**Background**

Environmental laboratories measure volatile compounds in water and soil by gas chromatography. A specialist maker, selling through dealers, needs a benchtop purge-and-trap concentrator with a built-in gantry autosampler, to prepare samples overnight. Dealers install it and train the users, who change the trap themselves.

**Goals**

- Hold at least 70 vials of 40 mL: 27.5 mm across, 97 mm high, 24-400 septum caps 28 mm across.
- Bring any vial from its place to a pierced septum within 30 s.
- Purge 5 mL of water in a standard glass vessel with a 1/2 inch neck. Purge soil in its own vial, stirred and heated to 80 °C.
- Keep the sample gas at 80 °C or more on its way from the trap to the chromatograph.
- Let the user change the trap from outside in 15 minutes, with hand tools.

**Constraints**

- 150 machines a year; works cost at most €12,000.
- At most 800 mm wide, 650 mm deep and 600 mm high, covers shut, at every position of the gantry, without cords and hoses.
- At most 55 kg, for two people to lift.
- Handling payload 150 g. Piercing a septum may take 100 N.
- A power cut must not drop a vial.
- Supply: 230 V, at most 1,250 W; purge gas up to 10 bar; laboratory tubing of 1/8 inch.
- Indoor laboratory, 15 to 30 °C. A rinse water leak of 250 mL must not reach the electrics.
- IEC 61010-1. No finger may reach the drives, and an outside stop button must be connectable.

# The design

## What the samples and the bench demand

A full vial weighs about 80 g, so the 150 g payload (1.5 N) is an easy load. The hard load is the septum: 100 N along the vial's axis, at a point where heat, stirring and gas must also arrive. Precision matters at the cap and the needle.

A rack of 10 × 8 places at 34 mm pitch holds 80 vials on 342 × 274 mm. That leaves room for a 230 mm wide cabinet on a base of 720 × 512 mm.

## Where vial and needle meet

| Choice | Option | Verdict |
|---|---|---|
| Sampling | Needle travels to the rack | Loses: the heated gas line would flex over 370 × 300 mm, and 80 places would need heat and stirring |
| | Vial travels to one fixed needle | Chosen: one heater, one stirrer, a still gas line |
| Loading under the needle | Needle swings aside | Loses: the hot line flexes at each sample |
| | Holder shuttles 72 mm to the rear | Chosen: only low-voltage leads and a drain tube flex |
| Beam | Carried at the cabinet only | Loses: 0.01 mm of play across a 15 mm rail becomes 0.01 × 450 / 15 = 0.3 mm at the far column |
| | Second rail in a left wall | Chosen |

The tower hangs to 195 mm above the bench. At the front right vial it passes the needle block with 3 mm to spare. A lifted vial's foot is at 194 mm and the standing vials' tops are at 153 mm, so it clears them by 41 mm.

## Taking a cap among its neighbours

Caps 28 mm across at 34 mm pitch leave 6 mm between them, too little for a padded finger that must also open. Diagonally there are 20 mm. So each jaw has two fingers at ±50°, which reach into the diagonal gaps and form a V that centres the cap.

A spring presses each jaw with 5 N. Each pad then carries 5 / (2 cos 50°) = 3.9 N. Four pads at an assumed friction of 0.5 hold 7.8 N against 1.5 N. The motor's cam only opens the jaws, so a power cut leaves the vial gripped. Opening takes at most 2 × 6.5 N × 10 mm = 0.13 N m before friction; the gear motor gives 0.3 N m.

## Pushing a septum onto the needle

The elevator lifts the vial 88 mm. A spring-loaded stripper rides on the cap and pushes the vial off the needle on the way down. At the top its springs add up to 27 N to the septum's 100 N, so the pieces below are sized for 127 N.

- **Needle support:** a 12 × 12 mm stainless bar reaches 79 mm from its first screw to the needle. At that screw's 4.5 mm hole, 127 N × 79 mm / 273 mm³ = 37 MPa; stainless yields at some 200 MPa.
- **Carriage blade:** 6 mm thick and 48 mm high, it passes the cabinet wall and carries the holder's arm. The vial stands 48 mm ahead of the blade, so torsion gives 3 × 6,100 / (48 × 6²) = 11 MPa, against a shear yield of some 140 MPa for 6061-T6.
- **Elevator guide:** 127 N × 99 mm = 12.6 N m. A long 12 mm block takes some 35 N m. The shuttle's block, of the same size, stands 102 mm behind the needle and pitches as well: 12.6 / 35 + 127 × 0.102 / 35 = 0.73 of its rating.

The carriage only lies on its nut. If a finger is under the cup, the nut runs on for 26.5 mm before the drive can press.

## Five screw axes

Lead screws that are their motors' own shafts save couplings and fixed bearings on four axes, which serves the cost aim. Only the beam has a separate screw. Torques assume screw efficiencies of 0.6, 0.45 and 0.3 for leads of 10, 4 and 2 mm.

| Axis | Needed | Rated | Torque at rating / motor |
|---|---|---|---|
| Beam, lead 10 | 8 kg with the tower × 2 m/s² = 16 N, plus friction | 150 N | 0.40 / 0.9 N m |
| Tower, lead 10 | 2.5 kg × 2 m/s² = 5 N, plus friction | 90 N | 0.24 / 0.4 N m |
| Gripper lift, lead 4 | about 5 N | 120 N | 0.17 / 0.4 N m |
| Shuttle, lead 4 | friction and leads | 120 N | 0.17 / 0.4 N m |
| Elevator, lead 2 | 100 + 8 (weight) + 27 (stripper at the top) = 135 N | 150 N | 0.16 / 0.4 N m |

Motor torques are at standstill and fall with speed; the elevator's at 450 rpm has to be read from the maker's curve. If the beam jams at the far left column, the motor's full 0.9 N m can push with 340 N, 496 mm away: 340 × 496 / 44 = 3,830 N on each of its two blocks, which stand 44 mm apart. Blocks of this size take some 5,500 N at rest, so a second screw at the left is not needed. The elevator's thrust can pass down through its bonded tail bearing to the shoulder below.

## Keeping volatiles warm and electrics dry

The six-port valve sits in an insulated oven at 150 °C. Heated sleeves and a heated transfer line carry the sample gas outside it. The needle block is heated to 100 °C for soil and the sparger mount to 90 °C; insulating washers part the mount from its wall. These two and the cup are bare metal within a hand's reach, hot enough to burn, so they need insulating covers; how they fit into the 3 mm beside the needle block, and the 2 mm between the raised cup and the tower at the right column, has to be worked out.

An upright partition separates boards from most of the wet units. The pan under the manifolds, water heater and rear unions holds 69.5 × 405 × 10 mm = 281 mL.

## Making 150 a year

Moulding tools for large covers would be spread over too few machines, so covers are cut and bent sheet. An aluminium deck weighs 5.9 kg; in steel it would weigh 17 kg and take the machine past 55 kg.

| Pieces | Material | Process and what it asks |
|---|---|---|
| Hood, door, front, cabinet back | Steel DC01 | Laser and bend; 1.5 mm sheet, reliefs at the hood's flanges |
| Left wall's sheets, left panel, tower shell, duct | Aluminium 5052-H32 | Laser and bend; shell rolled round its nose |
| Deck | Aluminium 6061-T6 | Laser cut, drilled |
| Carriages, motor mounts, jaws, holder | Aluminium 6061-T6 | Milled; rounded pocket corners |
| Beam core | Aluminium 6063-T6 | Extruded; its voids run the full 481.5 mm |
| Needle block, manifolds, sparger mount | Stainless steel 316 | Milled; straight drilled passages |
| Tower cap, light holder | PA12 | Printed |
| Light bars | Resin | Printed |
| Sparger cover | Acrylic | Laser cut, hot bent |
| Drip pan | Acetal | Milled |
| Springs | Spring steel | Wound |
| Boards | FR4 | Etched, populated |

Guides, motors, syringe pump, valves, flow controller, regulator (10 to 1.4 bar), heaters, traps, display and 24 V supply are bought.

## Loops, assembly and changing the trap

One cable loop in the cabinet follows the beam, one in the duct behind the beam follows the tower, and one in the tower follows the gripper. Ties on brackets hold the ends of the first. The shuttle and cup have loops of their own.

Assembly starts with the welded base and deck, then the left wall, shuttle, elevator and beam drive. The beam, built on the bench, enters a 14 mm slot in the cabinet wall. A strip then narrows the slot to 8 mm round the carriage's 6 mm neck. Needle, partition with its units, oven tubes and boards, shutter and holder follow, then the other tubes and cables, covers and rack.

To change the trap, the user lets it cool, switches the mains off, and undoes two door screws, two heater cover screws and two nuts. The trap drops 14 mm and comes out at the back.

## Check against the brief

| Target | Verdict |
|---|---|
| 70 vials | Met: 80 |
| 30 s to a pierced septum | To be tested: about 22 s from the listed speeds, without acceleration |
| 5 mL water, 1/2 inch neck | Met: the neck is 12.7 mm, and 5 mL fills 5,000 / 106 = 47 mm of a leg over 100 mm long |
| Soil stirred at 80 °C | To be tested: the cup is estimated to lose 42 of its 50 W at 100 °C |
| Sample gas at 80 °C | To be tested: the trap's unions have no heater of their own, and need one if they stay below 80 °C |
| Trap change in 15 minutes | To be tested |
| 800 × 650 × 600 mm | To be checked with the guard; without it 727 × 587 × 503 mm as drawn, with the tower 36 mm over the front edge at the end of its travel |
| 55 kg | To be weighed: estimated at 45 kg; a heavier estimate of 50 kg still leaves out cables, tubes and the guard. Handles for two people aren't in the model yet and must be added |
| 150 g, 100 N | 150 g met by calculation; 100 N to be tested: bar, blade and guides suffice by calculation, the motor so far only at standstill, and the bonded tail bearing is unproven: its axial rating has to be checked against 135 N |
| No dropped vial | Grip met by calculation, at the assumed friction; whether the lift stays up without power is to be tested; if it sinks, its motor needs a brake |
| 230 V, 1,250 W | Met by calculation: heaters of 990 W and a 320 W supply exceed it together, so the controller keeps the 250 W water heater off while the trap heats. At an assumed supply efficiency of 0.88 that leaves at most 740 + 320 / 0.88 = 1,104 W |
| 10 bar, 1/8 inch | Met: the regulator takes 10 bar, the rear unions 1/8 inch tube |
| 250 mL leak | Missed: the pan holds 281 mL, and valve coils and the drain pump, which lie below rinse water fittings, are bought sealed to IP65 with their leads. But the needle's rinse lines, the cup's drain tube and the manifold's lines to the doser and the drain valve cross the boards' side, which has no pan. They need an outer tube that falls all the way to the pan. The foam sensor, right under the sparger mount and its water fitting, isn't sealed yet and must be |
| No finger at the drives | Met at the slots that lead to the drives, 8 to 10 mm wide against a 12 mm test finger, and at the syringe pump: its door is unlocked, so a magnetic switch drops the stop relay when the door opens. Missed at the tower's open underside |
| Outside stop | Met: a button wired to the rear socket drops the stop relay |
| IEC 61010-1 as a whole, 15 to 30 °C | Missed while the gantry has no guard and the hot metal no covers; the rest is to be tested |
| €12,000 | Not costed; parts and labour have to be priced before release. Bent sheet and screw-shaft motors serve it |

The gantry has no guard or stop button of its own, so its pinch points need a risk assessment. It must get a clear guard round rack, beam, tower and needle that cuts the drives when opened, which also shuts off the tower's underside; its size and weight have to be fitted into the brief's limits.

Trade-offs I accept, save the first and the last, which stay open until tested:
- No axis has a brake; the upright ones rely on screw friction and motor detent.
- Drives are sealed only by wipers, shields and narrow slots.
- Beam and tower also read as home when they stand at the buffer beyond their sensor.
- A missing vial is noticed only by the pressure check at the needle.
- The stripper springs' hooks are highly stressed, an estimated 1,020 MPa at full stroke, and need a life test; if they break, smaller loops on coned ends must replace them.

The model that follows doesn't have the guard, the handles, the insulating covers and the water lines' outer tube yet. To be done next, all three before release:

1. Keep hands out of the moving parts and add the handles, then work out size and weight anew.
2. Keep hands off the hot metal.
3. Keep rinse water off the electrics, and try it with a 250 mL leak.

design.py (build123d, millimetres) builds the pieces and their assembly, and ends with product, the parts list, where each made piece names the folder of its shop programs. Its other words: bodies: what moves as one, the first standing still; joins: how the copies of a body hold; joints: a tree, each at 0 in the pose drawn; stops: copies that meet at the end of a range; couples: gears, screws, belts and cables; followers: pushed along until they touch; springs: their two ends; cables: drawn only; order: each copy with the way it comes from, and how far; show: about six seconds of the product at work; slings: cloth or cord fast to two bodies; carries: the load of its use; yearly: how many are made in a year; spec: the ratings, loads, sizes and flows of such a product; drives: what moves each axis; tools: tool points with their payload. Part 1 of 6:

FILE: design.py
"""Purge-and-trap concentrator with a gantry vial handler.

Sizes are given in the frame of the unit that a piece belongs to (BASE, BEAM, TOWER, STATION); ORIGINS says where each piece's own origin lies in it.
"""
import math
import re
from collections import namedtuple
from itertools import product as crossed

from build123d import *


RIGHT, LEFT, BACK, FRONT, UP, DOWN = (1, 0, 0), (-1, 0, 0), (0, 1, 0), (0, -1, 0), (0, 0, 1), (0, 0, -1)
CUT = Mode.SUBTRACT
SHEET, BEND_R, SEAM, FLANGE = 1.5, 1.5, 0.3, 17
EDGE_BREAK = 0.3  # on the cut edges of covers that are too large for the tumbler
PLATE = 8  # aluminium plate of the drives
BUFFER_D, BUFFER_H = 8, 5
DRILL_POINT = 0.5 / math.tan(math.radians(70))  # of a 140 degree drill, per diameter
PRESS, BOND, CLINCH_HOLE = 0.02, 0.02, 4.2  # a dowel's hole is so much smaller, a bonded bearing has so much play in its seat and on its journal
SLIP, LEAD_IN = 0.02, 0.5  # a hole that slips over a dowel is so much larger; the chamfer at a seat's mouth
PITCH = {2: 0.4, 3: 0.5, 4: 0.7, 5: 0.8, 6: 1}
CLEARANCE, COUNTERBORE = {2: 2.4, 2.2: 2.6, 3: 3.4, 4: 4.5}, {2: 4.5, 3: 6, 4: 8}
FINGER_SLOT, NECK_T = 8, 6
BLOCK_HEATER_D, BLOCK_HEATER_L, BLOCK_HEATER_HOLE = 3.1, 25, 3.2  # the cartridges in the needle block and the sparger mount

# Base
WIDTH, DEPTH, DECK_Z, DECK_T = 720, 512, 45, 6
DECK_UNDER = DECK_Z - DECK_T
SKIRT_Z, SKIRT_T, SKIRT_R = 4, 2, 10
DRESSED_R = 0.6  # the top edges of the skirt and of the rack's shell
TUBE, TUBE_WALL, TUBE_XS = 30, 2, (70, 330, 680)
FOOT_YS, DECK_SCREW_YS = (50, 462), (100, 270, 405)
RIVET_NUTS = {4: (6, 11), 5: (7, 12)}  # thread: body, length

# Left wall and rear housing
WALL_T, WALL_Y, WALL_Z, WALL_CAP_T = 32, 100, 264, 6
WALL_MID, POST_YS, POST_T = WALL_T / 2, (127, 489), 16
SUPPORT_Z, SUPPORT_RAIL_Y, SUPPORT_AT = 222, 138, 72  # seat and start of the support rail, and its block across the beam
HOUSING_Y, HOUSING_Z = 384, 266
BACK_Y = DEPTH - SHEET
SUPPLY_AT, SSR_AT, RELAY_AT, EARTH_AT = (185, 445), (420, 450), (325, 450), (110, 480)
INLET_AT, EARTH_STUD_AT = (75, 200), (106, 140)  # x, z
EARTH_BARS = [Pos(400, 413.5, DECK_Z), Pos(596, 430, DECK_Z) * Rot(0, 0, 90)]  # in the rear housing, and on the cabinet's dry side
EARTH_BAR, EARTH_BAR_HOLES, EARTH_WAYS, EARTH_PITCH, TOOTHED_T = (76, 10, 11), 66, 8, 7, 0.5
MAINS_HEATERS, SSR_PITCH = ("trap", "dryer", "oven", "water", "line", "sleeves"), 15

# Rack and vials
RACK_PITCH, RACK_COLUMNS, RACK_ROWS, RACK_HOLE, FIRST_HOLE = 34, 10, 8, 30, (66, 54)
RACK_MID = (FIRST_HOLE[0] + RACK_PITCH * (RACK_COLUMNS - 1) / 2, FIRST_HOLE[1] + RACK_PITCH * (RACK_ROWS - 1) / 2)
RACK_W, RACK_D, RACK_R, RACK_TOP, RACK_STEP, RACK_PLATE_T = 342, 274, 16, 126, 100, 30
RACK_FLOOR_Z, RACK_FLOOR_T = 56, 4
RACK_POSTS, RACK_PINS = (4 * RACK_PITCH, 3 * RACK_PITCH), ((-3 * RACK_PITCH, 0), (3 * RACK_PITCH, RACK_PITCH))  # the offset pin keys the rack
RACK_PIN_D, RACK_PIN_TIP, RACK_PIN_H, RACK_PIN_PLAY = 10, 2, 23, 0.3  # the cones find a rack that is set down 4 mm aside
VIAL_D, VIAL_H, CAP_D, CAP_H = 27.5, 97, 28, 17  # 40 mL VOA vial, 24-400 cap

# Cabinet
CAB_X, CAB_Z, CAB_R, LEAN, LEAN_Z = 490, 500, 28, 15, 376
PANEL_X = CAB_X + SHEET
INSIDE_X = PANEL_X + SHEET
HOOD_LAP_Z = 450
DOOR_Z, DOOR_AXIS, CATCH_X = 262, (497, 7), 585
DOOR_SWITCH_AT, DOOR_SWITCH = (611, 22), (18, 16, 10)  # its magnet rides on the door, and stays clear of it when the door is pushed in
DOOR_SWING, COVER_SWING, STRAP_AT, STRAP_T = 100, 100, (560, 62), 1.5  # x and z of the check strap's studs
DOOR_PUSH, CATCH_W, CATCH_THROW = 2, 16, 6  # pushed in by so many degrees, the latch lets go and throws the door open
CATCH_GAP = round((CATCH_X + CATCH_W / 2 - DOOR_AXIS[0]) * math.tan(math.radians(DOOR_PUSH)), 2)
PARTITION_X, RECESS_Y, RECESS_Z = 625, 73, 368
COVER_T, COVER_Y, COVER_AXIS = 3, 69, (713, 63)
KEEPER_AT = (COVER_T + 3.3 + CLINCH_HOLE / 2, DOOR_Z)  # y, z of the steel post that the cover's magnet pulls on
PIVOT, PIVOT_H, PIVOT_SCREW = 8, 18, 13
SCREEN_W, SCREEN_H, SCREEN_X, SCREEN_UP = 176, 92, 604, 64
SCREEN_RIM, SCREEN_DEPTH = 7, 17.5
BRACE_UP, BRACE_DEPTH, BRACE_EAR, BRACE_SCREWS = 85, 50, (57, 75), (20, 42)  # up the leaning front, and from its face inward
SIDE_VENT, SIDE_VENT_AT, SIDE_VENT_PITCH = (21, 3), (191, 390.5), (17, 10.5)
SIDE_VENT_ROWS = [(1, 3, 7, 9, 11), (0, 2, 6, 8, 10, 12), (1, 5, 7, 9, 11, 13), (0, 4, 6, 8, 10, 12), (3, 5, 7, 9, 11, 13), (2, 4, 6, 8, 10, 12),
                  (1, 3, 5, 7, 9, 11), (0, 2, 4, 6, 8, 10), (1, 3, 5, 7, 9, 13), (0, 2, 4, 6, 8, 12), (1, 3, 5, 7, 11, 13), (2, 4, 6, 10, 12)]
TOP_VENT_D, TOP_VENT_AT, TOP_VENT_PITCH, TOP_VENT_COUNT = 2.5, (578, 185), (8, 8), (13, 19)
SPARGER_AT, SPARGER_ARM, SPARGER_MOUNT_Z, SPARGER_BULB_Z = (666, 45), 31, (303, 327), 259
SPARGER_NECK, FERRULE_GRIP = 12.7, 0.08  # 1/2 inch glass; the nut squeezes the ferrule so far onto it
SPARGER_OUTLET_Z, FOAM_SENSOR_Z, LEFT_FLANGES = 316, 282, ((190, 280), (375, 495))
HEAT_BREAK, MOUNT_HEATER_AT = 1.5, (656.5, 321)  # the sparger mount and the heater block stand on insulating washers; x and z of the mount's heater
MOUNT_REAR = RECESS_Y - HEAT_BREAK
DRAIN_VALVE_AT, RECESS_SLOT_AT, RECESS_SIDE_SLOT_AT = (644, 86), (686, 322), (43, 178)

# Behind the cabinet's covers
BAY_Y, BAY_X = 37, 570
DOSER_AT, VESSEL_PITCH = (536, 190), 20
VESSEL_SPOTS = [(k * VESSEL_PITCH, -11) for k in (-1, 0, 1)]
PUMP_AT, SYRINGE_STROKE = (596, 45), 60
OVEN = ((PARTITION_X, 697), (96, 186), (280, 360))
VALVE_AT, VALVE_WAY, OVEN_WALL, OVEN_SLOT = (663, 141), 36, 8, ((635, 679), (302, 333))
VALVE_PORT_Z, VALVE_PORT_R, VALVE_PORTS = 310, 16, range(30, 360, 60)  # its fittings lie under those of the soil valve
SOIL_VALVE_AT, SOIL_VALVE_D, SOIL_VALVE_X, SOIL_VALVE_SCREWS, SOIL_LINE_AT = (114, 322), 16, 642, 26, (132, 302)
SOIL_PORTS, SOIL_GAS_Z = {RIGHT: SOIL_VALVE_D / 2, UP: 7, BACK: 7, DOWN: 7}, 346  # from the body's middle to each fitting's seat; where the gas comes in through the oven's front
TRAP_DUCT, TRAP_DUCT_X, TRAP_DUCT_Z = (225, 355), 670, (165, 450)
DRYER_AT, FAN_AT, FANS = (315, 330), (290, 332), {"Fan": (92, 25, 36), "Trap fan": (40, 20, 20)}  # frame, depth, hub
DRYER_X, DRYER_L, DRYER_PORTS, DRYER_TABS, DRYER_TAB_Y, TRAP_SPACER = PARTITION_X + 20, 160, 14, 100, -12, 15
# The sorbent trap, a U of 1/8 inch tube, hangs from two unions in a box of its own, and is changed through a door in the cabinet's back
TRAP_D, TRAP_L, TRAP_PITCH, TRAP_GROOVE, TRAP_SOCKET = 3.175, 280, 25, 3.2, 13
TRAP_BOX, TRAP_X, TRAP_FAN_AT, TRAP_LEADS_AT = ((PARTITION_X, 702), (464, BACK_Y - 2), (264, 425.5)), 671, (662, 487), (639, 390)
TRAP_Y, TRAP_ROOF = TRAP_BOX[1][0] + 2 * SHEET + TRAP_SPACER + TRAP_GROOVE / 2, TRAP_BOX[2][1] - SHEET
TRAP_END_Z, TRAP_LEG = TRAP_ROOF - 4, round((TRAP_L - math.pi * TRAP_PITCH / 2) / 2, 1)
TRAP_BARE, TRAP_HEATER_W, TRAP_TABS, TRAP_COVER_SCREWS = 21, 32, ((-21, -100), (21, -40)), (-45, -110)  # from the trap's ends down to the heater, its tabs and its cover's screws
TRAP_HATCH, TRAP_DOOR_LAP, LEAD_HOLE = (54, (270, 422)), (5, 14), 14
MANIFOLD_Y, MANIFOLD_ZS, MANIFOLD_T, SOLENOID_PITCH = 152, (190, 95), 22, 18
MANIFOLD_L, MANIFOLD_H, MANIFOLD_PORT_X, GALLERY = 84, 32, 14, (6.5, -2)
SOLENOID_YS = [(k - 1.5) * SOLENOID_PITCH for k in range(4)]
DRAIN_PUMP_AT, DRAIN_PUMP_FOOT, DRAIN_PUMP_SCREWS, DRAIN_PUMP_PORTS = (270, 130), 4, 44, (51, 16, 24)  # its barbs: x, apart, top
FLOW_AT, HEATER_AT, VENT_VALVE_AT, REGULATOR_AT = (435, 120), (435, 305), (330, 75), (480, 200)
WATER_PORTS = [(40, y) for y in (-10, 10)]  # under the water heater: clear of its leads and of the flow controller
LINE_HEADS, LINE_HEAD = {"Transfer line": (395, 450), "Heated sleeves": (395, 420)}, (12, 36, 22)
PAN, PAN_H, PAN_WALL, PAN_FLOOR = ((PARTITION_X + 0.5, 700), (95, 505)), 12, 2.5, 2  # holds 280 mL, more than the water heater
BOARD_X, BOARD_Z, BOARD_T = 615, 420, 1.6
BOARDS = {"Main board": (140, 110, 100), "Stepper board": (285, 160, 100), "Valve board": (435, 120, 100)}  # middle in y, length, height
UNION_SPOTS = [*[(690, z) for z in range(80, 231, 30)], (665, 125), (665, 155)]  # purge gas, carrier gas, rinse water, waste, vent, blank water; waste of the cup and of the syringe
LINE_AT, PORTS_AT, STOP_SOCKET_AT = (684, 455), ((560, 400), (560, 440)), (526, 400)
BUSH_D, LOOM_HOLES = 28, ((420, 150), (470, 150))  # y, z through the left panel
GROMMET, GROMMET_R, GROMMET_AT = (28, 35), 4, (51, 327.5)  # in the left panel, round the needle's support and its tubes
PASS_HOLES = ((136, 248), (184, 248), (392, 200), (392, 330))  # y, z through the partition

# Profile rails to the MGN standard: rail width, height, hole pitch, counterbore; block width, height, length, screws across and along, their thread's depth
Guide = namedtuple("Guide", "width height pitch sink block_w top block_l across along tapped")
MGN9H, MGN12C, MGN12H = Guide(9, 6.5, 20, 3.5, 20, 10, 39.9, 15, 16, 3), Guide(12, 8, 25, 4.5, 27, 13, 34.7, 20, 15, 3.5), Guide(12, 8, 25, 4.5, 27, 13, 45.4, 20, 20, 3.5)
MGN15C, MGN15H = Guide(15, 10, 40, 4.5, 32, 16, 42.1, 25, 20, 4), Guide(15, 10, 40, 4.5, 32, 16, 58.8, 25, 25, 4)
# Steppers to NEMA 17 and 23: frame, hole square, pilot, length with encoder
Motor = namedtuple("Motor", "frame holes pilot length")
NEMA17, NEMA23 = Motor(42, 31, 22, 58), Motor(57, 47.1, 38.1, 58)
# Flanged lead screw nuts: screw, body, flange, its thickness, length, screw circle, tail journal
Nut = namedtuple("Nut", "screw body flange flange_t length circle journal")
TR8, TR10 = Nut(8, 10.2, 22, 3.5, 15, 16, 5), Nut(10, 14, 26, 4, 16, 20, 6)
SENSOR, SENSOR_HOLES = (24, 10, 7), 16
# Tie brackets at the ends of the moving cable loops: width, foot, leg; from the corner to the screws and to the tie; slots apart
TIE_BRACKET, TIE_SCREW, TIE_AT, TIE_SLOTS, TIE_SCREWS = (30, 45, 36), 39, 21, 22, 8
X_LOOP_Y, X_LOOP_END, X_TIE_SLOTS, BRIDGE_TIE_X = 112, 370, 12, -13

# Y drive
Y_RANGE = (-263, 37)
BED = ((INSIDE_X, 594), (61, 480), (280, 290))
BED_Z = BED[2][1]
SPINE = ((574, 582), (125, 480), (DECK_Z, BED[2][0]))
Y_RAIL_X, Y_RAIL_Y, Y_BLOCKS = 514, 75, (18, 62)
Y_SCREW_X, Y_SCREW_Z, Y_BUFFER_X = 562, 322, 580
Y_TAIL, Y_FIXED, Y_MOUNT = (61, 71), (389, 401), (431, 439)
Y_SENSOR_GAP = 4  # from the home sensor to the foot of the nut's bracket
Y_CARRIAGE_Z = (BED_Z + MGN15C.top, BED_Z + MGN15C.top + 12)
Y_SLOT_Z, Y_SLOT_H, Y_NECK_L = sum(Y_CARRIAGE_Z) / 2 - FINGER_SLOT / 2, 14, 7  # the carriage goes in through the whole height; a strip then narrows the slot to the neck
STRIP_H, STRIP_SCREW_YS = 22, (95, 215, 335, 484)

# Beam: y from its front face, z from its underside
BEAM_Y, BEAM_Z, BEAM_D, BEAM_H, BEAM_R = 347, 274, 80, 109, 20
BEAM_X, END_T, BEAM_SLOT = (-0.5, 481), 5, (57, 67)
DUCT_Y, DUCT_R, DUCT_LIP_Z = (100, 128), 8, 92
CORE_FLOOR, CORE_FACE, CORE_H, CORE_WEBS, CORE_SCREW_Y = 6, 56, 104, (7, 55, 99.5), 68
X_RANGE = (-225, 145)
X_RAIL_X, X_RAIL_Z, X_SCREW, X_BUFFER_Z = 29, 74.5, (28, 28), 47
X_TAIL, X_MOUNT, X_BRACKET, X_CARRIAGE_W = (10, 22), (414, 422), (-37, -25), 50
BEAM_SCREW_XS, BEAM_LOOM_Y, CORE_HOLE_XS, CORE_HOLE_D = (45, 175, 305, 435), 89, (392, 471), 17  # a motor's plug passes the holes
Y_SLOT = (BEAM_Y + Y_RANGE[0] - 4, BEAM_Y + Y_RANGE[1] + BEAM_LOOM_Y + 9)

# Tower: x and y from the gripper's axis
TOWER_X, TOWER_Y, TOWER_R, TOWER_WALL = 289, 257, 30, 2.5
TOWER_Z, TOWER_REAR, TOWER_REAR_R = (195, 503), 167, 22
NOTCH_Y, NOTCH_Z, NOTCH_R = 87, 385.5, 22.5
SLANT_Y, SLANT_Z, CAP_T = 13, 442, 1.5
CAP_WALL, CAP_RIM = 3.5, 5  # between the shell's sides, and round the nose
TOWER_VENTS = [(481, 28), (472, 50), (463, 43), (454, 36), (445, 29)]  # height of the front end, length
TOWER_VENT_Y, TOWER_VENT_W, TOWER_VENT_ANGLE = 24, 2.5, 20
LIGHT_ZS, LIGHT_W, LIGHT_H = (346, 325, 304), 26, 5.5
LIGHT_BOARD_Y, LIGHT_SCREW_ZS = -21, (314.5, 335.5)
SHELL_SCREWS, CAP_SCREW = ((57, 409), (77, 331)), (20, 445)
Z_RANGE, OVERTRAVEL = (-140, 0), 2  # the places where the axes work lie so far short of their buffers
INNER, CAP_BAR_Y = TOWER_R - TOWER_WALL, TOWER_REAR - 3.5
UPRIGHT_FACE, UPRIGHT_BUFFER = 35, 18.5  # from the screw of an upright drive to its plate and to its buffers
Z_SCREW_Y, Z_PLATE_Z, Z_BLOCK_Z, Z_ARM_Z = 38, (205, 405), 380, (350, 362)
Z_FACE, Z_CARRIAGE_W = Z_SCREW_Y + UPRIGHT_FACE, 32
BRIDGE_Z, BRIDGE_W, BRIDGE_Y, BRIDGE_FOOT_Z, TOWER_BOARD_Y = 389, 44, 174, 348, 122
TOWER_BOARD, TOWER_BOARD_SCREWS, LIGHT_BOARD = (48, 72), list(crossed((-17, 17), (-30, 30))), (16, 84)

# Gripper
JAW_TIP, SLIDER_Z, CAM_Z, GRIPPER_Z = 278, (297, 312), (313, 319), (320, 330)
GRIPPER_W, GRIPPER_D, CHEEK = 46, 26, 4
JAW_GAP, JAW_OPEN, JAW_W = 2, 3, 34  # the jaws take caps from 25.4 to 31 across
JAW_OUT = GRIPPER_W / 2 - CHEEK - JAW_OPEN
FINGER_ANGLE, FINGER_W, FINGER_T, JAW_PAD, JAW_PAD_H = 50, 8, 3, 1, 14  # two flat fingers make a V, which centres the cap
FINGERS = [Rot(0, 0, angle) for angle in (-FINGER_ANGLE, FINGER_ANGLE)]
# A spring presses each jaw on the cap with 5 N, and with 6.5 N when open, which takes 0.15 N m at the cam. The cam only opens: in closing, its pins run on and leave the jaws
JAW_SPRING_D, JAW_SPRING_WIRE, JAW_SPRING_FREE, JAW_POCKET = 6, 0.5, 23, 9
JAW_SPRING_FITTED = JAW_POCKET + JAW_OPEN
JAW_ROD_D, JAW_ROD_Y, JAW_ROD_Z, CAM_R, CAM_ANGLE = 4, 9, 302, 10, 35
CAM_PIN = (CAM_R * math.sin(math.radians(CAM_ANGLE)), -CAM_R * math.cos(math.radians(CAM_ANGLE)))
GRIP_MOTOR_Z = 325

# Needle station: x and y from the needle's axis
STATION_X, STATION_Y = 424, 48
HOLDER, HOLDER_Z, HOLDER_BORE, HOLDER_FLOOR = 40, (48, 159), 28.5, 94
HEAT_BLOCK = ((HOLDER / 2, 40), (-12, 18), (77, 158))
ARM_T, ARM_Z, ARM_SCREWS = 12, (52, 76), ((32, 68), (49, 68))
ARM_END, ARM_RISE_Y, ARM_DOWELS = 61, 22, ((40.5, 68), (56, 68))
CUP_DRAIN_AT = (-8, HOLDER_FLOOR + 1)  # x, z on the holder's back
HEATER_Y = 4
STIRRER_Z, HUB_Z, HUB_MAGNETS = 78, (80, 90), (-6.3, 6.3)
STIRRER_D, STIRRER_L, STIRRER_AIR = 25, 20, 3.5  # the motor stands on the cool arm, with air all round it
NEEDLE_BLOCK = ((-19, 9), (-10, 20), (299, 360))
LUG_R, LUG_ZS, ROD_D, ROD_L, ROD_Y = 5.5, ((299, 312), (345, 360)), 4, 174, 15
PORT_YS, PORT_ZS = (-4.5, 9), (317, 341)
SUPPORT_BAR = ((1, 13), (323, 335))
SUPPORT_SCREWS, SUPPORT_SINK, NEEDLE_HEATER_AT = 7, 16, (5.8, 309)  # the screws lie deep in the block, whose left face the tower passes; x and z of its heater
NEEDLE_STEP, NEEDLE_TIP = 256, 200
# O-rings under, between and over the ports, squeezed 25%; the bore widens upward, so that each ring passes the ports freely
SEAL_ZS, SEAL_BORES, SEAL_STEPS, SEAL_CORD, SEAL_GROOVE = (310, 329, 347), (5, 6, 7), (314, 336, 351), 1, 1.4
SEAL_SIZES = [bore - 1.5 * SEAL_CORD for bore in SEAL_BORES]
STRIPPER_Z, GUIDE_TOP, YOKE_TOP, STRIPPER_W, STRIPPER_L = (195, 199), 217, 371, 9, 42
STRIPPER_TRAVEL, SPRING_X, SPRING_YS, SPRING_PINS = 88, -12, (-3, 10), (302, 368)
SPRING_ENDS = (SPRING_PINS[0] - 1.5, SPRING_PINS[1] + 2)  # its loops pass round the pins
# Two springs pull with 3.3 to 13.2 N each; with the weights that is 9.7 N against the septum's 4 to 8 N as the needle's tip leaves it
SPRING_D, SPRING_WIRE, SPRING_FITTED = 11, 0.9, SPRING_ENDS[1] - SPRING_ENDS[0]

# Elevator and shuttle
LIFT_X, LIFT_Y, ELEVATOR_TRAVEL, SHUTTLE_TRAVEL = 523, 66, 90, 75
SHUTTLE_RANGE, SHUTTLE_LOADING = (-OVERTRAVEL, SHUTTLE_TRAVEL), 72
COLUMN_Z, ELEVATOR_BLOCK_Z, SHELF_Z = (62, 210), 88, (103, 115)
COLUMN_FACE = LIFT_Y + UPRIGHT_FACE
SHUTTLE_RAIL_Y, SHUTTLE_BLOCK_Y, SHUTTLE_END, SHUTTLE_SCREW_Z = 95, 150, 215, 86
SHUTTLE_MOUNT = (SHUTTLE_END + SHUTTLE_TRAVEL + BUFFER_H, SHUTTLE_END + SHUTTLE_TRAVEL + BUFFER_H + PLATE)
SHELF_W, SHELF_Y, SHELF_TIE_XS, SHELF_TIE_WALL = 52, 54, (511, 545), 3
HOME_EDGE = 3  # the sensors of the shuttle and the elevator switch so far from home, where the vial is still clear of the stripper
ELEVATOR_SENSOR = (LIFT_X + MGN12H.block_w / 2 + 6, COLUMN_Z[0] + 17)
# The carriage only lies on its nut, which two shoulder screws keep from turning. So the cup comes down by its weight alone, and stays up on a finger while the nut runs on
NUT_GUIDE, NUT_GUIDE_HOLE = (3, 30), 3.5
LIFT_OFF = NUT_GUIDE[1] - TR8.flange_t
# A shutter rides on the shuttle and covers the left panel's window; the carriage's blade and the cup's leads pass its upright slot
BLADE_Y, BLADE_Z, CUP_LEAD_Z = 96, (COLUMN_Z[0] + BUFFER_H, SHELF_Z[1]), 61.5
BLADE, WINDOW_Z = (BLADE_Y - NECK_T / 2, BLADE_Y + NECK_T / 2), (CUP_LEAD_Z - 6, BLADE_Z[1] + ELEVATOR_TRAVEL + 3)
WINDOW = (BLADE[0] - OVERTRAVEL - 2, COLUMN_FACE + PLATE + SHUTTLE_TRAVEL + 2)
SHUTTER_T, SHUTTER_SPACER, SHUTTER_LAP, SHUTTER_Z, SHUTTER_SCREW_ZS = 2, 7, 4, (DECK_Z + 1.5, 225), (75, 130, 185)
SHUTTER_X = LIFT_X - INNER - SHUTTER_SPACER - SHUTTER_T

BASE, BEAM, TOWER, STATION = Location(), Location((0, BEAM_Y, BEAM_Z)), Location((TOWER_X, TOWER_Y, 0)), Location((STATION_X, STATION_Y, 0))
RACK = Location((*RACK_MID, 0))
LEANING = Plane((SCREEN_X, 0, LEAN_Z), RIGHT, (0, -math.cos(math.radians(LEAN)), math.sin(math.radians(LEAN))))


def leaning_y(z):
    """Where the cabinet's leaning front lies at this height."""
    return (z - LEAN_Z) * math.tan(math.radians(LEAN))


def around(middle, size):
    return middle - size / 2, middle + size / 2


def grid(xs, ys, zs):
    return list(crossed(*[v if isinstance(v, (tuple, list)) else [v] for v in (xs, ys, zs)]))


def facing(point, way, across=None, unit=BASE):
    """A frame at a point of a unit, with its z axis along way."""
    return unit * Plane(point, across or (BACK if way[0] else RIGHT), way).location


# ---------------------------------------------------------------- Features

def workplane(axis, level):
    """The plane across an axis; its coordinates are the two others, in the order x, y, z."""
    return {"x": Plane.YZ.offset(level), "y": Plane.XZ.offset(-level), "z": Plane.XY.offset(level)}[axis]


def push(sketch, axis, span, mode):
    way = {"x": RIGHT, "y": BACK, "z": UP}[axis]
    add(extrude(sketch.sketch, span[1] - span[0], dir=way, mode=Mode.PRIVATE), mode=mode)


def prism(axis, span, corners, mode=Mode.ADD):
    """Extrudes an outline of corners (u, v) or (u, v, radius)."""
    with BuildSketch(workplane(axis, span[0])) as sketch:
        Polygon(*[c[:2] for c in corners], align=None)
        for u, v, radius in [c for c in corners if len(c) > 2 and c[2]]:
            fillet(sketch.vertices().sort_by_distance((u, v, 0))[0], radius)
    push(sketch, axis, span, mode)


def block(xs, ys, zs, radius=0, axis="z", mode=Mode.ADD):
    """Extrudes a rectangle, with its corners rounded about the axis."""
    span, us, vs = {"x": (xs, ys, zs), "y": (ys, xs, zs), "z": (zs, xs, ys)}[axis]
    prism(axis, sorted(span), [(us[i], vs[k], radius) for i, k in ((0, 0), (1, 0), (1, 1), (0, 1))], mode)


def rounds(axis, span, d, centres=((0, 0),), mode=Mode.ADD):
    with BuildSketch(workplane(axis, span[0])) as sketch:
        with Locations(*centres):
            Circle(d / 2)
    push(sketch, axis, span, mode)


def slots(axis, span, length, width, centres, angle=0, mode=CUT):
    with BuildSketch(workplane(axis, span[0])) as sketch:
        with Locations(*centres):
            SlotOverall(length, width, rotation=angle)
    push(sketch, axis, span, mode)


def hexagon(span, flats, mode=Mode.ADD):
    with BuildSketch(workplane("z", span[0])) as sketch:
        RegularPolygon(flats / 2, 6, major_radius=False)
    push(sketch, "z", span, mode)


def revolved(profile, mode=Mode.ADD):
    """Revolves an outline of (diameter, z) about the z axis."""
    with BuildSketch(Plane.XZ) as sketch:
        Polygon(*[(d / 2, z) for d, z in profile], align=None)
    solid = revolve(sketch.sketch, Axis.Z, mode=Mode.PRIVATE)
    if mode != Mode.PRIVATE:
        add(solid, mode=mode)
    return solid


def strip(axis, span, path, t=SHEET):
    """Bent sheet along a path of (u, v) or (u, v, inner radius); the metal lies to the left of the path."""
    points = [Vector(*p[:2]) for p in path]
    ways = [(b - a).normalized() for a, b in zip(points, points[1:])]
    near, far = [], []
    for point, given, before, after in zip(points, path, [ways[0], *ways], [*ways, ways[-1]]):
        turn, radius = before.cross(after).Z, given[2] if len(given) > 2 else BEND_R
        other = point + Vector(0, 0, t).cross(before + after) / (1 + before.dot(after))
        bent = abs(turn) > 1e-6
        near.append((point.X, point.Y, bent * (radius + t * (turn > 0))))
        far.append((other.X, other.Y, bent * (radius + t * (turn < 0))))
    prism(axis, span, near + far[::-1])


def flange(axis, span, corner, web, leg, length=FLANGE):
    """Folds a flange off a web, with a relief at each end. From the outer corner, the web and the leg run these ways."""
    corner, web, leg = Vector(*corner), Vector(*web), Vector(*leg)
    deep = BEND_R + 2 * SHEET
    room = [corner + leg * a + web * b for a, b in ((-1, -2), (2 * SHEET, -2), (2 * SHEET, deep), (-1, deep))]
    prism(axis, (span[0] - SHEET, span[1] + SHEET), [(p.X, p.Y) for p in room], CUT)
    path = [(p.X, p.Y) for p in (corner + web * deep, corner, corner + leg * length)]
    strip(axis, span, path if leg.cross(web).Z > 0 else path[::-1])


def dress(band, radius):
    """Rounds the outer top edge of an upright band of sheet; the round runs on from its front edge through the bends."""
    if radius:
        fillet(band.edges().group_by(Axis.Z)[-1].sort_by(Axis.Y)[0], radius)


def cut_edges(sheet, way):
    """The outline and the rims of the openings, on the side of a sheet that looks this way; that side runs on over the bends."""
    beside = {}
    for face in sheet.faces():
        for edge in face.edges():
            beside.setdefault(edge, []).append(face)
    side, outline = [sheet.faces().filter_by(lambda face: face.normal_at().dot(Vector(way)) > 0.999).sort_by(SortBy.AREA)[-1]], []
    for face in side:
        for edge, other in ((e, f) for e in face.outer_wire().edges() for f in beside[e] if f not in side):
            if other.normal_at(edge @ 0.5).dot(face.normal_at(edge @ 0.5)) > 0.999:
                side.append(other)
            else:
                outline.append(edge)
    return outline, [edge for face in side for wire in face.inner_wires() for edge in wire.edges()]


def break_edges(sheet, size, *ways):
    """Rounds the outline on the sides that a hand meets, and chamfers the openings on the first of them."""
    if size:
        if rims := cut_edges(sheet, ways[0])[1]:
            chamfer(rims, size)
        fillet([edge for way in ways for edge in cut_edges(sheet, way)[0]], size)


def vent(outline, edge):
    """The room that one vent takes in a sheet under z = 0, with the chamfer at its mouth."""
    with BuildPart() as room:
        extrude(outline, -SHEET)
        if edge:
            extrude(outline.moved(Pos(0, 0, -edge)), edge, taper=-45)
    return room.part


def blind(point, way, d, depth):
    """A drilled hole that ends in the drill's point."""
    with Locations(facing(point, way)):
        revolved([(0, 0), (d, 0), (d, depth), (0, depth + DRILL_POINT * d)], CUT)


# ---------------------------------------------------------------- Where the pieces stand

def corner(extent):
    return tuple(low for low, high in extent)


def pair(middle, distance):
    return tuple(around(middle, distance))


def board_screws(name):
    """The screws of a board on the partition: at its corners, and in the middle of a long one."""
    y, length, height = BOARDS[name]
    return list(crossed(pair(0, length - 10) + (0,) * (length > 150), pair(0, height - 10)))


def board_seats(name):
    return [(BOARD_X - BOARD_T, BOARDS[name][0] - x, BOARD_Z + y) for x, y in board_screws(name)]


Z_AXIS, ELEVATOR_AXIS = TOWER * Pos(0, Z_SCREW_Y, 0), Pos(LIFT_X, LIFT_Y, 0)
SUPPORT_Y, TONGUE_Z = BEAM_Y + SUPPORT_AT, SUPPORT_Z + MGN12C.top
Y_LOCAL_Z = tuple(z - BEAM_Z for z in Y_CARRIAGE_Z)
X_NUT_X = TOWER_X + X_BRACKET[1]
SHUTTLE_Z = DECK_Z + MGN12H.top
OWN = (0, 0, 0)

# Rails: kind, frame at the start of the rail's seat (x along it), length, where its blocks stand
RAILS = {
    "Y": (MGN15C, facing((Y_RAIL_X, Y_RAIL_Y, BED_Z), UP, BACK), 400, [BEAM_Y + y - Y_RAIL_Y for y in Y_BLOCKS]),
    "Support": (MGN12C, facing((WALL_MID, SUPPORT_RAIL_Y, SUPPORT_Z), UP, BACK), 340, [SUPPORT_Y - SUPPORT_RAIL_Y]),
    "X": (MGN15H, facing((X_RAIL_X, CORE_FACE, X_RAIL_Z), FRONT, RIGHT, BEAM), 440, [TOWER_X - X_RAIL_X]),
    "Z": (MGN9H, facing((0, Z_FACE, Z_PLATE_Z[0] + 3), FRONT, UP, TOWER), 195, [Z_BLOCK_Z - Z_PLATE_Z[0] - 3]),
    "Elevator": (MGN12H, facing((LIFT_X, COLUMN_FACE, COLUMN_Z[0] + 2), FRONT, UP), 145, [ELEVATOR_BLOCK_Z - COLUMN_Z[0] - 2]),
    "Shuttle": (MGN12H, facing((LIFT_X, SHUTTLE_RAIL_Y, DECK_Z), UP, BACK), 175, [SHUTTLE_BLOCK_Y - SHUTTLE_RAIL_Y]),
}
# Steppers whose shaft is the lead screw: frame on the motor's face (x toward its plug), nut, lead, threaded length, from the face to the nut's seat
STEPPERS = {
    "X": (facing((X_MOUNT[1], *X_SCREW), LEFT, BACK, BEAM), TR10, 10, X_MOUNT[1] - X_TAIL[1] - 1, X_MOUNT[1] - X_NUT_X),
    "Z": (facing((0, Z_SCREW_Y, Z_PLATE_Z[1] + PLATE), DOWN, BACK, TOWER), TR8, 4, Z_PLATE_Z[1] + PLATE - Z_PLATE_Z[0] - 1, Z_PLATE_Z[1] + PLATE - Z_ARM_Z[1]),
    "Elevator": (facing((LIFT_X, LIFT_Y, COLUMN_Z[1] + PLATE), DOWN, RIGHT), TR8, 2, COLUMN_Z[1] + PLATE - COLUMN_Z[0] - 1, COLUMN_Z[1] + PLATE - SHELF_Z[0]),
    "Shuttle": (facing((LIFT_X, SHUTTLE_MOUNT[1], SHUTTLE_SCREW_Z), FRONT, RIGHT), TR8, 4, SHUTTLE_MOUNT[1] - SHUTTLE_END + 16, SHUTTLE_MOUNT[1] - SHUTTLE_END),
}
# Optical sensors: frame on the seat (x along the body), the piece that carries it, the body that it rides on. The nut brackets of Y and X cover theirs as far as the buffer
SENSORS = {
    "Y": (facing((Y_SCREW_X, Y_FIXED[0] - 10, BED_Z), UP, RIGHT), "Y bed", "frame"),
    "X": (facing((X_MOUNT[0] - 14, 20, CORE_FLOOR), UP, RIGHT, BEAM), "Beam core", "beam"),
    "Z": (facing((MGN9H.block_w / 2 + 6, Z_FACE, Z_BLOCK_Z), FRONT, UP, TOWER), "Z plate", "tower"),
    "Elevator": (facing((ELEVATOR_SENSOR[0], COLUMN_FACE, ELEVATOR_SENSOR[1]), FRONT, UP), "Elevator column", "shuttle"),
    "Shuttle": (facing((LIFT_X + 22, SHUTTLE_END + HOME_EDGE, DECK_Z), UP, BACK), "Deck", "frame"),
    "Foam": (facing((SPARGER_AT[0], RECESS_Y, FOAM_SENSOR_Z), FRONT, RIGHT), "Sparger wall", "frame"),
}
# Tie brackets, at their outer corner (z along the leg): on the Y carriage, the left panel, and twice on the spine
TIE_BRACKETS = [facing((Y_RAIL_X, BEAM_Y + BEAM_D + SHEET, sum(Y_CARRIAGE_Z) / 2 + TIE_SCREW), FRONT), facing((INSIDE_X, 298, HOOD_LAP_Z - 2.5), RIGHT),
                *[facing((SPINE[0][1], 169.5, z), RIGHT, DOWN) for z in (174, 82)]]

# Each piece's unit, and the point of that unit which is the piece's own origin
ORIGINS = {
    "Skirt": (BASE, (0, 0, SKIRT_Z)), "Rear strip": (BASE, (0, DEPTH, SKIRT_Z)), "Deck": (BASE, (0, 0, DECK_Z)), "Cross tube": (BASE, (TUBE_XS[0], 0, DECK_UNDER - TUBE / 2)),
    "Wall post": (BASE, (WALL_MID, POST_YS[0], DECK_Z)), "Rail bar": (BASE, (WALL_MID, POST_YS[0], SUPPORT_Z - POST_T / 2)), "Support tongue": (BASE, (WALL_MID, SUPPORT_Y, TONGUE_Z)),
    "Inner wall": (BASE, (0, WALL_Y, DECK_Z)), "Outer wall": (BASE, (0, WALL_Y, DECK_Z)), "Wall cap": (BASE, (0, WALL_Y, WALL_Z)),
    "Rear housing": (BASE, (WALL_T, HOUSING_Y, DECK_Z)), "Housing back": (BASE, (WALL_T, DEPTH, DECK_Z)),
    "Rack plate": (RACK, (0, 0, RACK_TOP)), "Rack shell": (RACK, (0, 0, DECK_Z)), "Rack floor": (RACK, (0, 0, RACK_FLOOR_Z)),
    "Hood": (BASE, (CAB_X, 0, DECK_Z)), "Left panel": (BASE, (PANEL_X, 0, DECK_Z)), "Front panel": (BASE, (INSIDE_X, 0, DOOR_Z)), "Panel frame": (BASE, (INSIDE_X, 0, DOOR_Z)),
    "Door": (BASE, (*DOOR_AXIS, DECK_Z)), "Sparger cover": (BASE, (*COVER_AXIS, DECK_Z)), "Partition": (BASE, (PARTITION_X, 0, DECK_Z)),
    "Sparger wall": (BASE, (PARTITION_X, RECESS_Y, DECK_Z)), "Cabinet back": (BASE, (PANEL_X, DEPTH, DECK_Z)), "Bay panel": (BASE, (INSIDE_X, BAY_Y, DECK_Z)),
    "Y spine": (BASE, corner(SPINE)), "Y bed": (BASE, corner(BED)), "Y tail block": (BASE, (Y_SCREW_X, Y_TAIL[0], Y_SCREW_Z)), "Y bearing block": (BASE, (Y_SCREW_X, Y_FIXED[0], Y_SCREW_Z)),
    "Bearing retainer": (BASE, (Y_SCREW_X, Y_FIXED[1], Y_SCREW_Z)), "Y motor mount": (BASE, (Y_SCREW_X, Y_MOUNT[0], Y_SCREW_Z)),
    "Y carriage": (BEAM, (Y_RAIL_X, 0, Y_LOCAL_Z[0])), "Y nut bracket": (BEAM, (Y_SCREW_X, 0, Y_SCREW_Z - BEAM_Z)),
    "Beam core": (BEAM, OWN), "Upper cover": (BEAM, (0, 0, BEAM_H)), "Lower cover": (BEAM, OWN), "Cable duct": (BEAM, (0, DUCT_Y[1], 0)), "Left end plate": (BEAM, (BEAM_X[0], 0, 0)),
    "Right end plate": (BEAM, (BEAM_X[1], 0, 0)), "X tail block": (BEAM, (X_TAIL[0], *X_SCREW)), "X motor mount": (BEAM, (X_MOUNT[0], *X_SCREW)),
    "X carriage": (BEAM, (TOWER_X, 0, X_RAIL_Z)), "X nut bracket": (BEAM, (X_NUT_X, *X_SCREW)),
    "Cap bar": (TOWER, (0, CAP_BAR_Y, CAP_SCREW[1])), "Light holder": (TOWER, (0, LIGHT_BOARD_Y, LIGHT_ZS[1])),
    "Tower shell": (TOWER, (0, 0, TOWER_Z[0])), "Tower cap": (TOWER, (0, 0, TOWER_Z[1])), "Z plate": (TOWER, (0, Z_FACE, Z_PLATE_Z[0])), "Z carriage": (TOWER, (0, Z_SCREW_Y, Z_ARM_Z[0])),
    "Motor plate": (Z_AXIS * Pos(0, 0, Z_PLATE_Z[1]), OWN), "Tail plate": (Z_AXIS * Pos(0, 0, Z_PLATE_Z[0]), OWN), "Cable bridge": (TOWER, (0, Z_FACE + PLATE, BRIDGE_Z)),
    "Gripper body": (TOWER, (0, 0, GRIPPER_Z[0])), "Jaw": (TOWER, (0, 0, JAW_ROD_Z)), "Jaw cam": (TOWER, (0, 0, CAM_Z[0])),
    "Holder": (STATION, (0, 0, HOLDER_Z[0])), "Heater block": (STATION, corner(HEAT_BLOCK)), "Elevator arm": (STATION, (HOLDER / 2, 0, ARM_Z[0])), "Magnet hub": (STATION, (0, 0, HUB_Z[0])),
    "Needle block": (STATION, (0, 0, NEEDLE_BLOCK[2][0])), "Needle support": (STATION, (NEEDLE_BLOCK[0][1], sum(SUPPORT_BAR[0]) / 2, sum(SUPPORT_BAR[1]) / 2)), "Needle": (STATION, (0, 0, NEEDLE_BLOCK[2][1])),
    "Stripper plate": (STATION, (0, 0, STRIPPER_Z[0])), "Needle guide": (STATION, (0, 0, STRIPPER_Z[1])), "Yoke": (STATION, (0, 0, NEEDLE_BLOCK[2][1])),
    "Shuttle carriage": (BASE, (LIFT_X, SHUTTLE_BLOCK_Y, SHUTTLE_Z)), "Shuttle motor mount": (BASE, (LIFT_X, SHUTTLE_MOUNT[0], SHUTTLE_SCREW_Z)),
    "Elevator column": (BASE, (LIFT_X, COLUMN_FACE, COLUMN_Z[0])), "Elevator carriage": (BASE, (LIFT_X, LIFT_Y, SHELF_Z[0])),
    "Shutter": (BASE, (SHUTTER_X, BLADE_Y, SHUTTER_Z[0])), "Slot strip": (BASE, (INSIDE_X, Y_SLOT[0], Y_SLOT_Z + FINGER_SLOT)),
    "Trap box": (BASE, corner(TRAP_BOX)), "Trap door": (BASE, (TRAP_X, DEPTH, TRAP_HATCH[1][0])), "Trap fan": (facing((*TRAP_FAN_AT, TRAP_BOX[2][0]), DOWN), OWN),
    **dict.fromkeys(("Sorbent trap", "Trap heater", "Heater cover"), (Pos(TRAP_X, TRAP_Y, TRAP_END_Z), OWN)), "Drain pump": (Pos(PARTITION_X, *DRAIN_PUMP_AT), OWN),
    "Sparger mount": (BASE, (*SPARGER_AT, SPARGER_MOUNT_Z[0])), "Oven box": (BASE, corner(OVEN)), "Oven liner": (BASE, corner(OVEN)), "Oven lid": (BASE, (OVEN[0][1], OVEN[1][0], OVEN[2][0])),
    "Trap duct": (BASE, (PARTITION_X, TRAP_DUCT[0], TRAP_DUCT_Z[0])), "Manifold": (Pos(PARTITION_X, MANIFOLD_Y, MANIFOLD_ZS[0]), OWN), "Drip pan": (BASE, (*corner(PAN), DECK_Z)),
    "Lid liner": (BASE, (OVEN[0][1], OVEN[1][0], OVEN[2][0])), "Screen brace": (LEANING.location * Pos(0, BRACE_UP, 0), OWN),
    "Y motor": (facing((Y_SCREW_X, Y_MOUNT[1], Y_SCREW_Z), FRONT, UP), OWN), "Y screw": (facing((Y_SCREW_X, Y_FIXED[1], Y_SCREW_Z), FRONT, UP), OWN), "Y nut": (facing((Y_SCREW_X, BEAM_Y, Y_SCREW_Z), FRONT, UP), OWN),
    "Coupling": (facing((Y_SCREW_X, Y_FIXED[1], Y_SCREW_Z), BACK, UP), OWN), "Grip motor": (facing((0, 0, GRIP_MOTOR_Z), DOWN, RIGHT, TOWER), OWN), "Stirrer motor": (STATION * Pos(0, 0, STIRRER_Z), OWN),
    "Display": (LEANING.location * Pos(0, SCREEN_UP, 0), OWN), "Syringe pump": (Pos(*PUMP_AT, DECK_Z), OWN), "Standard doser": (Pos(DOSER_AT[0], BAY_Y - SHEET, DOSER_AT[1]), OWN),
    "Six-port valve": (Pos(*VALVE_AT, OVEN[2][1]), OWN), "Moisture trap": (Pos(PARTITION_X, *DRYER_AT), OWN), "Fan": (facing((TRAP_DUCT_X, *FAN_AT), RIGHT), OWN),
    "Flow controller": (Pos(PARTITION_X, *FLOW_AT), OWN), "Water heater": (Pos(PARTITION_X, *HEATER_AT), OWN), "Drain valve": (Pos(DRAIN_VALVE_AT[0], RECESS_Y, DRAIN_VALVE_AT[1]), OWN),
    "Vent valve": (Pos(PARTITION_X, *VENT_VALVE_AT), OWN), "Earth bar": (EARTH_BARS[0], OWN), "Tie bracket": (TIE_BRACKETS[0], OWN),
    "Soil valve": (Pos(PARTITION_X - SHEET, *SOIL_VALVE_AT), OWN), "Pressure regulator": (Pos(PARTITION_X, *REGULATOR_AT), OWN),
    **{name: (Pos(PARTITION_X, *at), OWN) for name, at in LINE_HEADS.items()},
    "Sparger": (Pos(*SPARGER_AT, SPARGER_BULB_Z), OWN), "Power supply": (Pos(*SUPPLY_AT, DECK_Z), OWN), "Heater relays": (Pos(*SSR_AT, DECK_Z), OWN), "Stop relay": (Pos(*RELAY_AT, DECK_Z), OWN),
    "Mains inlet": (facing((INLET_AT[0], DEPTH, INLET_AT[1]), BACK), OWN), "Earth lug": (Pos(*EARTH_AT, DECK_Z + TOOTHED_T), OWN), "Door catch": (Pos(CATCH_X, SHEET, DECK_Z), OWN), "Door switch": (Pos(*DOOR_SWITCH_AT, DECK_Z), OWN),
    "Light board": (facing((0, LIGHT_BOARD_Y + BOARD_T, LIGHT_ZS[1]), FRONT, RIGHT, TOWER), OWN), "Tower board": (TOWER * Pos(0, TOWER_BOARD_Y, BRIDGE_Z + 10), OWN),
    **{name: (facing((BOARD_X, size[0], BOARD_Z), LEFT, FRONT), OWN) for name, size in BOARDS.items()},
    **{f"{axis} rail": (frame, OWN) for axis, (kind, frame, length, blocks) in RAILS.items()},
    **{f"{axis} block": (frame * Pos(blocks[0], 0, 0), OWN) for axis, (kind, frame, length, blocks) in RAILS.items()},
    **{f"{axis} motor": (stepper[0], OWN) for axis, stepper in STEPPERS.items()},
    **{f"{axis} nut": (stepper[0] * Pos(0, 0, stepper[4]) * Rot(180 * (axis == "Elevator"), 0, 0), OWN) for axis, stepper in STEPPERS.items()},
}


def place(name):
    unit, origin = ORIGINS[name]
    return unit * Pos(*origin)


def about(name):
    """Lets a piece be drawn with its unit's sizes, round its own origin."""
    return Locations(-Vector(ORIGINS[name][1]))


# ---------------------------------------------------------------- Fixings

Fixing = namedtuple("Fixing", "part d length frames through into sink blind body")
FIXINGS = {}
CAP, BUTTON, SUNK, GRUB = "ISO4762 M{}x{}".format, "ISO7380 M{}x{}".format, "ISO10642 M{}x{}".format, "ISO4026 M{}x{}".format
BUFFER, FOOT = "rubber buffer, 8 across and 5 high, stud M3x5", "rubber foot, 25 across and 9 high, stud M5x10"
SHOULDER = "shoulder screw {} x {}, thread M2x4".format(*NUT_GUIDE)


def fix(key, part, way, seats, through, into, unit=BASE, sink=0, blind=False, body="frame"):
    """Screws that are driven along way, with their heads on these seats and sunk so deep."""
    d, length = map(float, re.search(r"([\d.]+)x([\d.]+)$", part).groups())
    frames = [facing(seat, tuple(-w for w in way), unit=unit) for seat in seats]
    FIXINGS[key] = Fixing(part, d, length, frames, through.split(", "), into, sink, blind, body)


Dowel = namedtuple("Dowel", "d length frames pressed slips proud through body")
DOWELS = {}


def dowel(key, size, way, seats, pressed, slips, proud, unit=BASE, through=False, body="frame"):
    """Dowels that are pressed along way into one piece, until they stand so proud of these seats; the other piece slips over them."""
    DOWELS[key] = Dowel(*size, [facing(seat, tuple(-w for w in way), unit=unit) for seat in seats], pressed, slips, proud, through, body)


def rail_holes(kind, length):
    count = int((length - 10) // kind.pitch) + 1
    return [length / 2 + (k - (count - 1) / 2) * kind.pitch for k in range(count)]


def engaged(kind):
    """How far a screw goes into a rail's block."""
    return min(3, kind.tapped - 0.5)


def fix_guide(axis, seat, seat_body, carriage, carriage_body, screw, every=1, sink=3, blind=False):
    kind, frame, length, blocks = RAILS[axis]
    free = [x for x in rail_holes(kind, length) if all(abs(x - b) > kind.block_l / 2 + 3.5 for b in blocks)]
    used = sorted({*free[::every], free[-1]})
    fix(f"{axis} rail", CAP(3, 10 if kind.width == 15 else 8), DOWN, grid(used, 0, kind.height - kind.sink), "", seat, frame, blind=blind, body=seat_body)
    fix(f"{axis} block", CAP(3, screw), DOWN, grid([b + a for b in blocks for a in pair(0, kind.along)], pair(0, kind.across), kind.top + screw - engaged(kind)), carriage, f"{axis} block", frame, sink, body=carriage_body)
    if axis != "Support":  # a rail is pushed against two pins, which its blocks pass over; the support rail is set by running the beam along it
        dowel(f"{axis} rail", (3, 8), DOWN, grid((used[0], used[-1]), kind.width / 2 + 1.5, 0), seat, "", kind.width / 3 - 1.5, frame, True, seat_body)

def fix_stepper(axis, mount, mount_body, carriage, carriage_body):
    frame, nut, lead, length, seat = STEPPERS[axis]
    fix(f"{axis} motor", CAP(3, 8), DOWN, grid(pair(0, NEMA17.holes), pair(0, NEMA17.holes), PLATE - 3.5), mount, f"{axis} motor", frame, 3.5, body=mount_body)
    spots = grid(0, pair(0, nut.circle), seat + 12) if axis == "Z" else grid(pair(0, nut.circle), 0, seat + 12)
    if axis == "Elevator":
        fix("Elevator nut", SHOULDER, UP, grid(pair(LIFT_X, nut.circle), LIFT_Y, SHELF_Z[0]), "", carriage, blind=True, body=carriage_body)
    else:
        fix(f"{axis} nut", CAP(3, 16), DOWN, spots, carriage, f"{axis} nut", frame, body=carriage_body)


def fix_upright(axis, unit, zs, column, body):
    """The end plates and buffers that the gripper lift and the elevator share."""
    middle = UPRIGHT_FACE + PLATE / 2
    fix(f"{axis} motor plate", CAP(4, 16), DOWN, grid(pair(0, 40), middle, zs[1] + PLATE), "Motor plate", column, unit, blind=True, body=body)
    fix(f"{axis} tail plate", SUNK(3, 16), UP, grid(pair(0, 24), middle, zs[0] - PLATE), "Tail plate", column, unit, blind=True, body=body)
    fix(f"{axis} upper buffer", BUFFER, UP, [(0, UPRIGHT_BUFFER, zs[1])], "", "Motor plate", unit, body=body)
    fix(f"{axis} lower buffer", BUFFER, DOWN, [(0, UPRIGHT_BUFFER, zs[0])], "", "Tail plate", unit, body=body)


def fix_to_deck(key, xs, ys, into, part=BUTTON(3, 10), blind=False):
    fix(key, part, UP, grid(xs, ys, DECK_UNDER), "Deck", into, blind=blind)


def fix_to_partition(key, ys, zs, into, part=BUTTON(3, 6), blind=False):
    fix(key, part, RIGHT, grid(PARTITION_X - SHEET, ys, zs), "Partition, Oven liner" if into == "Oven box" else "Partition", into, blind=blind)


EDGE = 10.5  # from a flange's outer corner to its screws
POST_SCREW_XS, BAR_Z, HOUSING_SCREW_XS = pair(WALL_MID, 14), SUPPORT_Z - POST_T / 2, (120, 260, 450)
SPINE_X, Y_SCREW_LOCAL = sum(SPINE[0]) / 2, Y_SCREW_Z - BEAM_Z
PIVOT_ZS = {"Door": (DECK_Z + 0.8, DOOR_Z - 0.5), "Sparger cover": (DECK_Z + 0.8, RECESS_Z - 0.5)}
BACK_SCREW_ZS, FRAME_SCREW_ZS = (95, 260, 430), (297, 347)

# Base, left wall and rear housing
fix("deck", SUNK(4, 16), DOWN, grid(TUBE_XS, DECK_SCREW_YS, DECK_Z), "Deck", "Cross tube")
fix("feet", FOOT, UP, grid(TUBE_XS, FOOT_YS, DECK_UNDER - TUBE), "", "Cross tube")
fix_to_deck("posts", POST_SCREW_XS, POST_YS, "Wall post", CAP(4, 16), True)
fix("bar front", CAP(4, 25), BACK, grid(POST_SCREW_XS, POST_YS[0] - POST_T / 2, BAR_Z), "Wall post", "Rail bar", blind=True)
fix("bar rear", CAP(4, 25), FRONT, grid(POST_SCREW_XS, POST_YS[1] + POST_T / 2, BAR_Z), "Wall post", "Rail bar", blind=True)
fix_guide("Support", "Rail bar", "frame", "Support tongue", "beam", 8, every=2, blind=True)
fix("inner wall", BUTTON(3, 6), LEFT, grid(WALL_T, POST_YS, (70, 110)), "Inner wall", "Wall post", blind=True)
fix("inner wall top", BUTTON(3, 6), LEFT, [(WALL_T, HOUSING_Y + 24, BAR_Z)], "Inner wall", "Rail bar", blind=True)
fix("outer wall", BUTTON(3, 6), RIGHT, grid(0, POST_YS, (70, WALL_Z - 12)), "Outer wall", "Wall post", blind=True)
fix("outer wall top", BUTTON(3, 6), RIGHT, [(0, sum(POST_YS) / 2, BAR_Z)], "Outer wall", "Rail bar", blind=True)
fix("wall cap", SUNK(4, 16), DOWN, grid(WALL_MID, POST_YS, WALL_Z + WALL_CAP_T), "Wall cap", "Wall post", blind=True)
fix_to_deck("housing", HOUSING_SCREW_XS, HOUSING_Y + EDGE, "Rear housing")
fix("housing back top", BUTTON(3, 6), FRONT, grid(HOUSING_SCREW_XS, DEPTH, HOUSING_Z - EDGE), "Housing back", "Rear housing")
fix("supply", CAP(4, 10), DOWN, grid(pair(SUPPLY_AT[0], 230), SUPPLY_AT[1], DECK_Z + 5), "Power supply", "Deck")
fix("heater relays", CAP(4, 10), DOWN, grid(pair(SSR_AT[0], 100), SSR_AT[1], DECK_Z + 4), "Heater relays", "Deck")
fix("stop relay", CAP(4, 10), DOWN, grid(RELAY_AT[0], pair(RELAY_AT[1], 62), DECK_Z + 5), "Stop relay", "Deck")
fix("earth", BUTTON(4, 8), DOWN, [(*EARTH_AT, DECK_Z + TOOTHED_T + 1)], "Earth lug", "Deck")
for n, frame in enumerate(EARTH_BARS, 1):
    fix(f"earth bar {n}", CAP(4, 16), DOWN, grid(pair(0, EARTH_BAR_HOLES), 0, EARTH_BAR[2]), "Earth bar", "Deck", frame)
fix("inlet", BUTTON(3, 6), FRONT, grid(pair(INLET_AT[0], 40), DEPTH + 3, INLET_AT[1]), "Mains inlet", "Housing back")
fix("rack", CAP(4, 50), UP, grid(pair(0, 2 * RACK_POSTS[0]), pair(0, 2 * RACK_POSTS[1]), RACK_FLOOR_Z - RACK_FLOOR_T), "Rack floor", "Rack plate", RACK, blind=True)

# Y drive
fix_to_deck("spine", SPINE_X, (145, 300, 460), "Y spine", CAP(4, 16), True)
fix("bed", SUNK(4, 20), DOWN, grid(SPINE_X, (140, 225, 310, 416), BED_Z), "Y bed", "Y spine", blind=True)
fix_guide("Y", "Y bed", "frame", "Y carriage", "beam", 12)
fix("Y tail", SUNK(4, 20), UP, grid((510, 578), sum(Y_TAIL) / 2, BED[2][0]), "Y bed", "Y tail block", blind=True)
fix("Y bearing", SUNK(4, 20), UP, grid((551, 584), sum(Y_FIXED) / 2, BED[2][0]), "Y bed", "Y bearing block", blind=True)
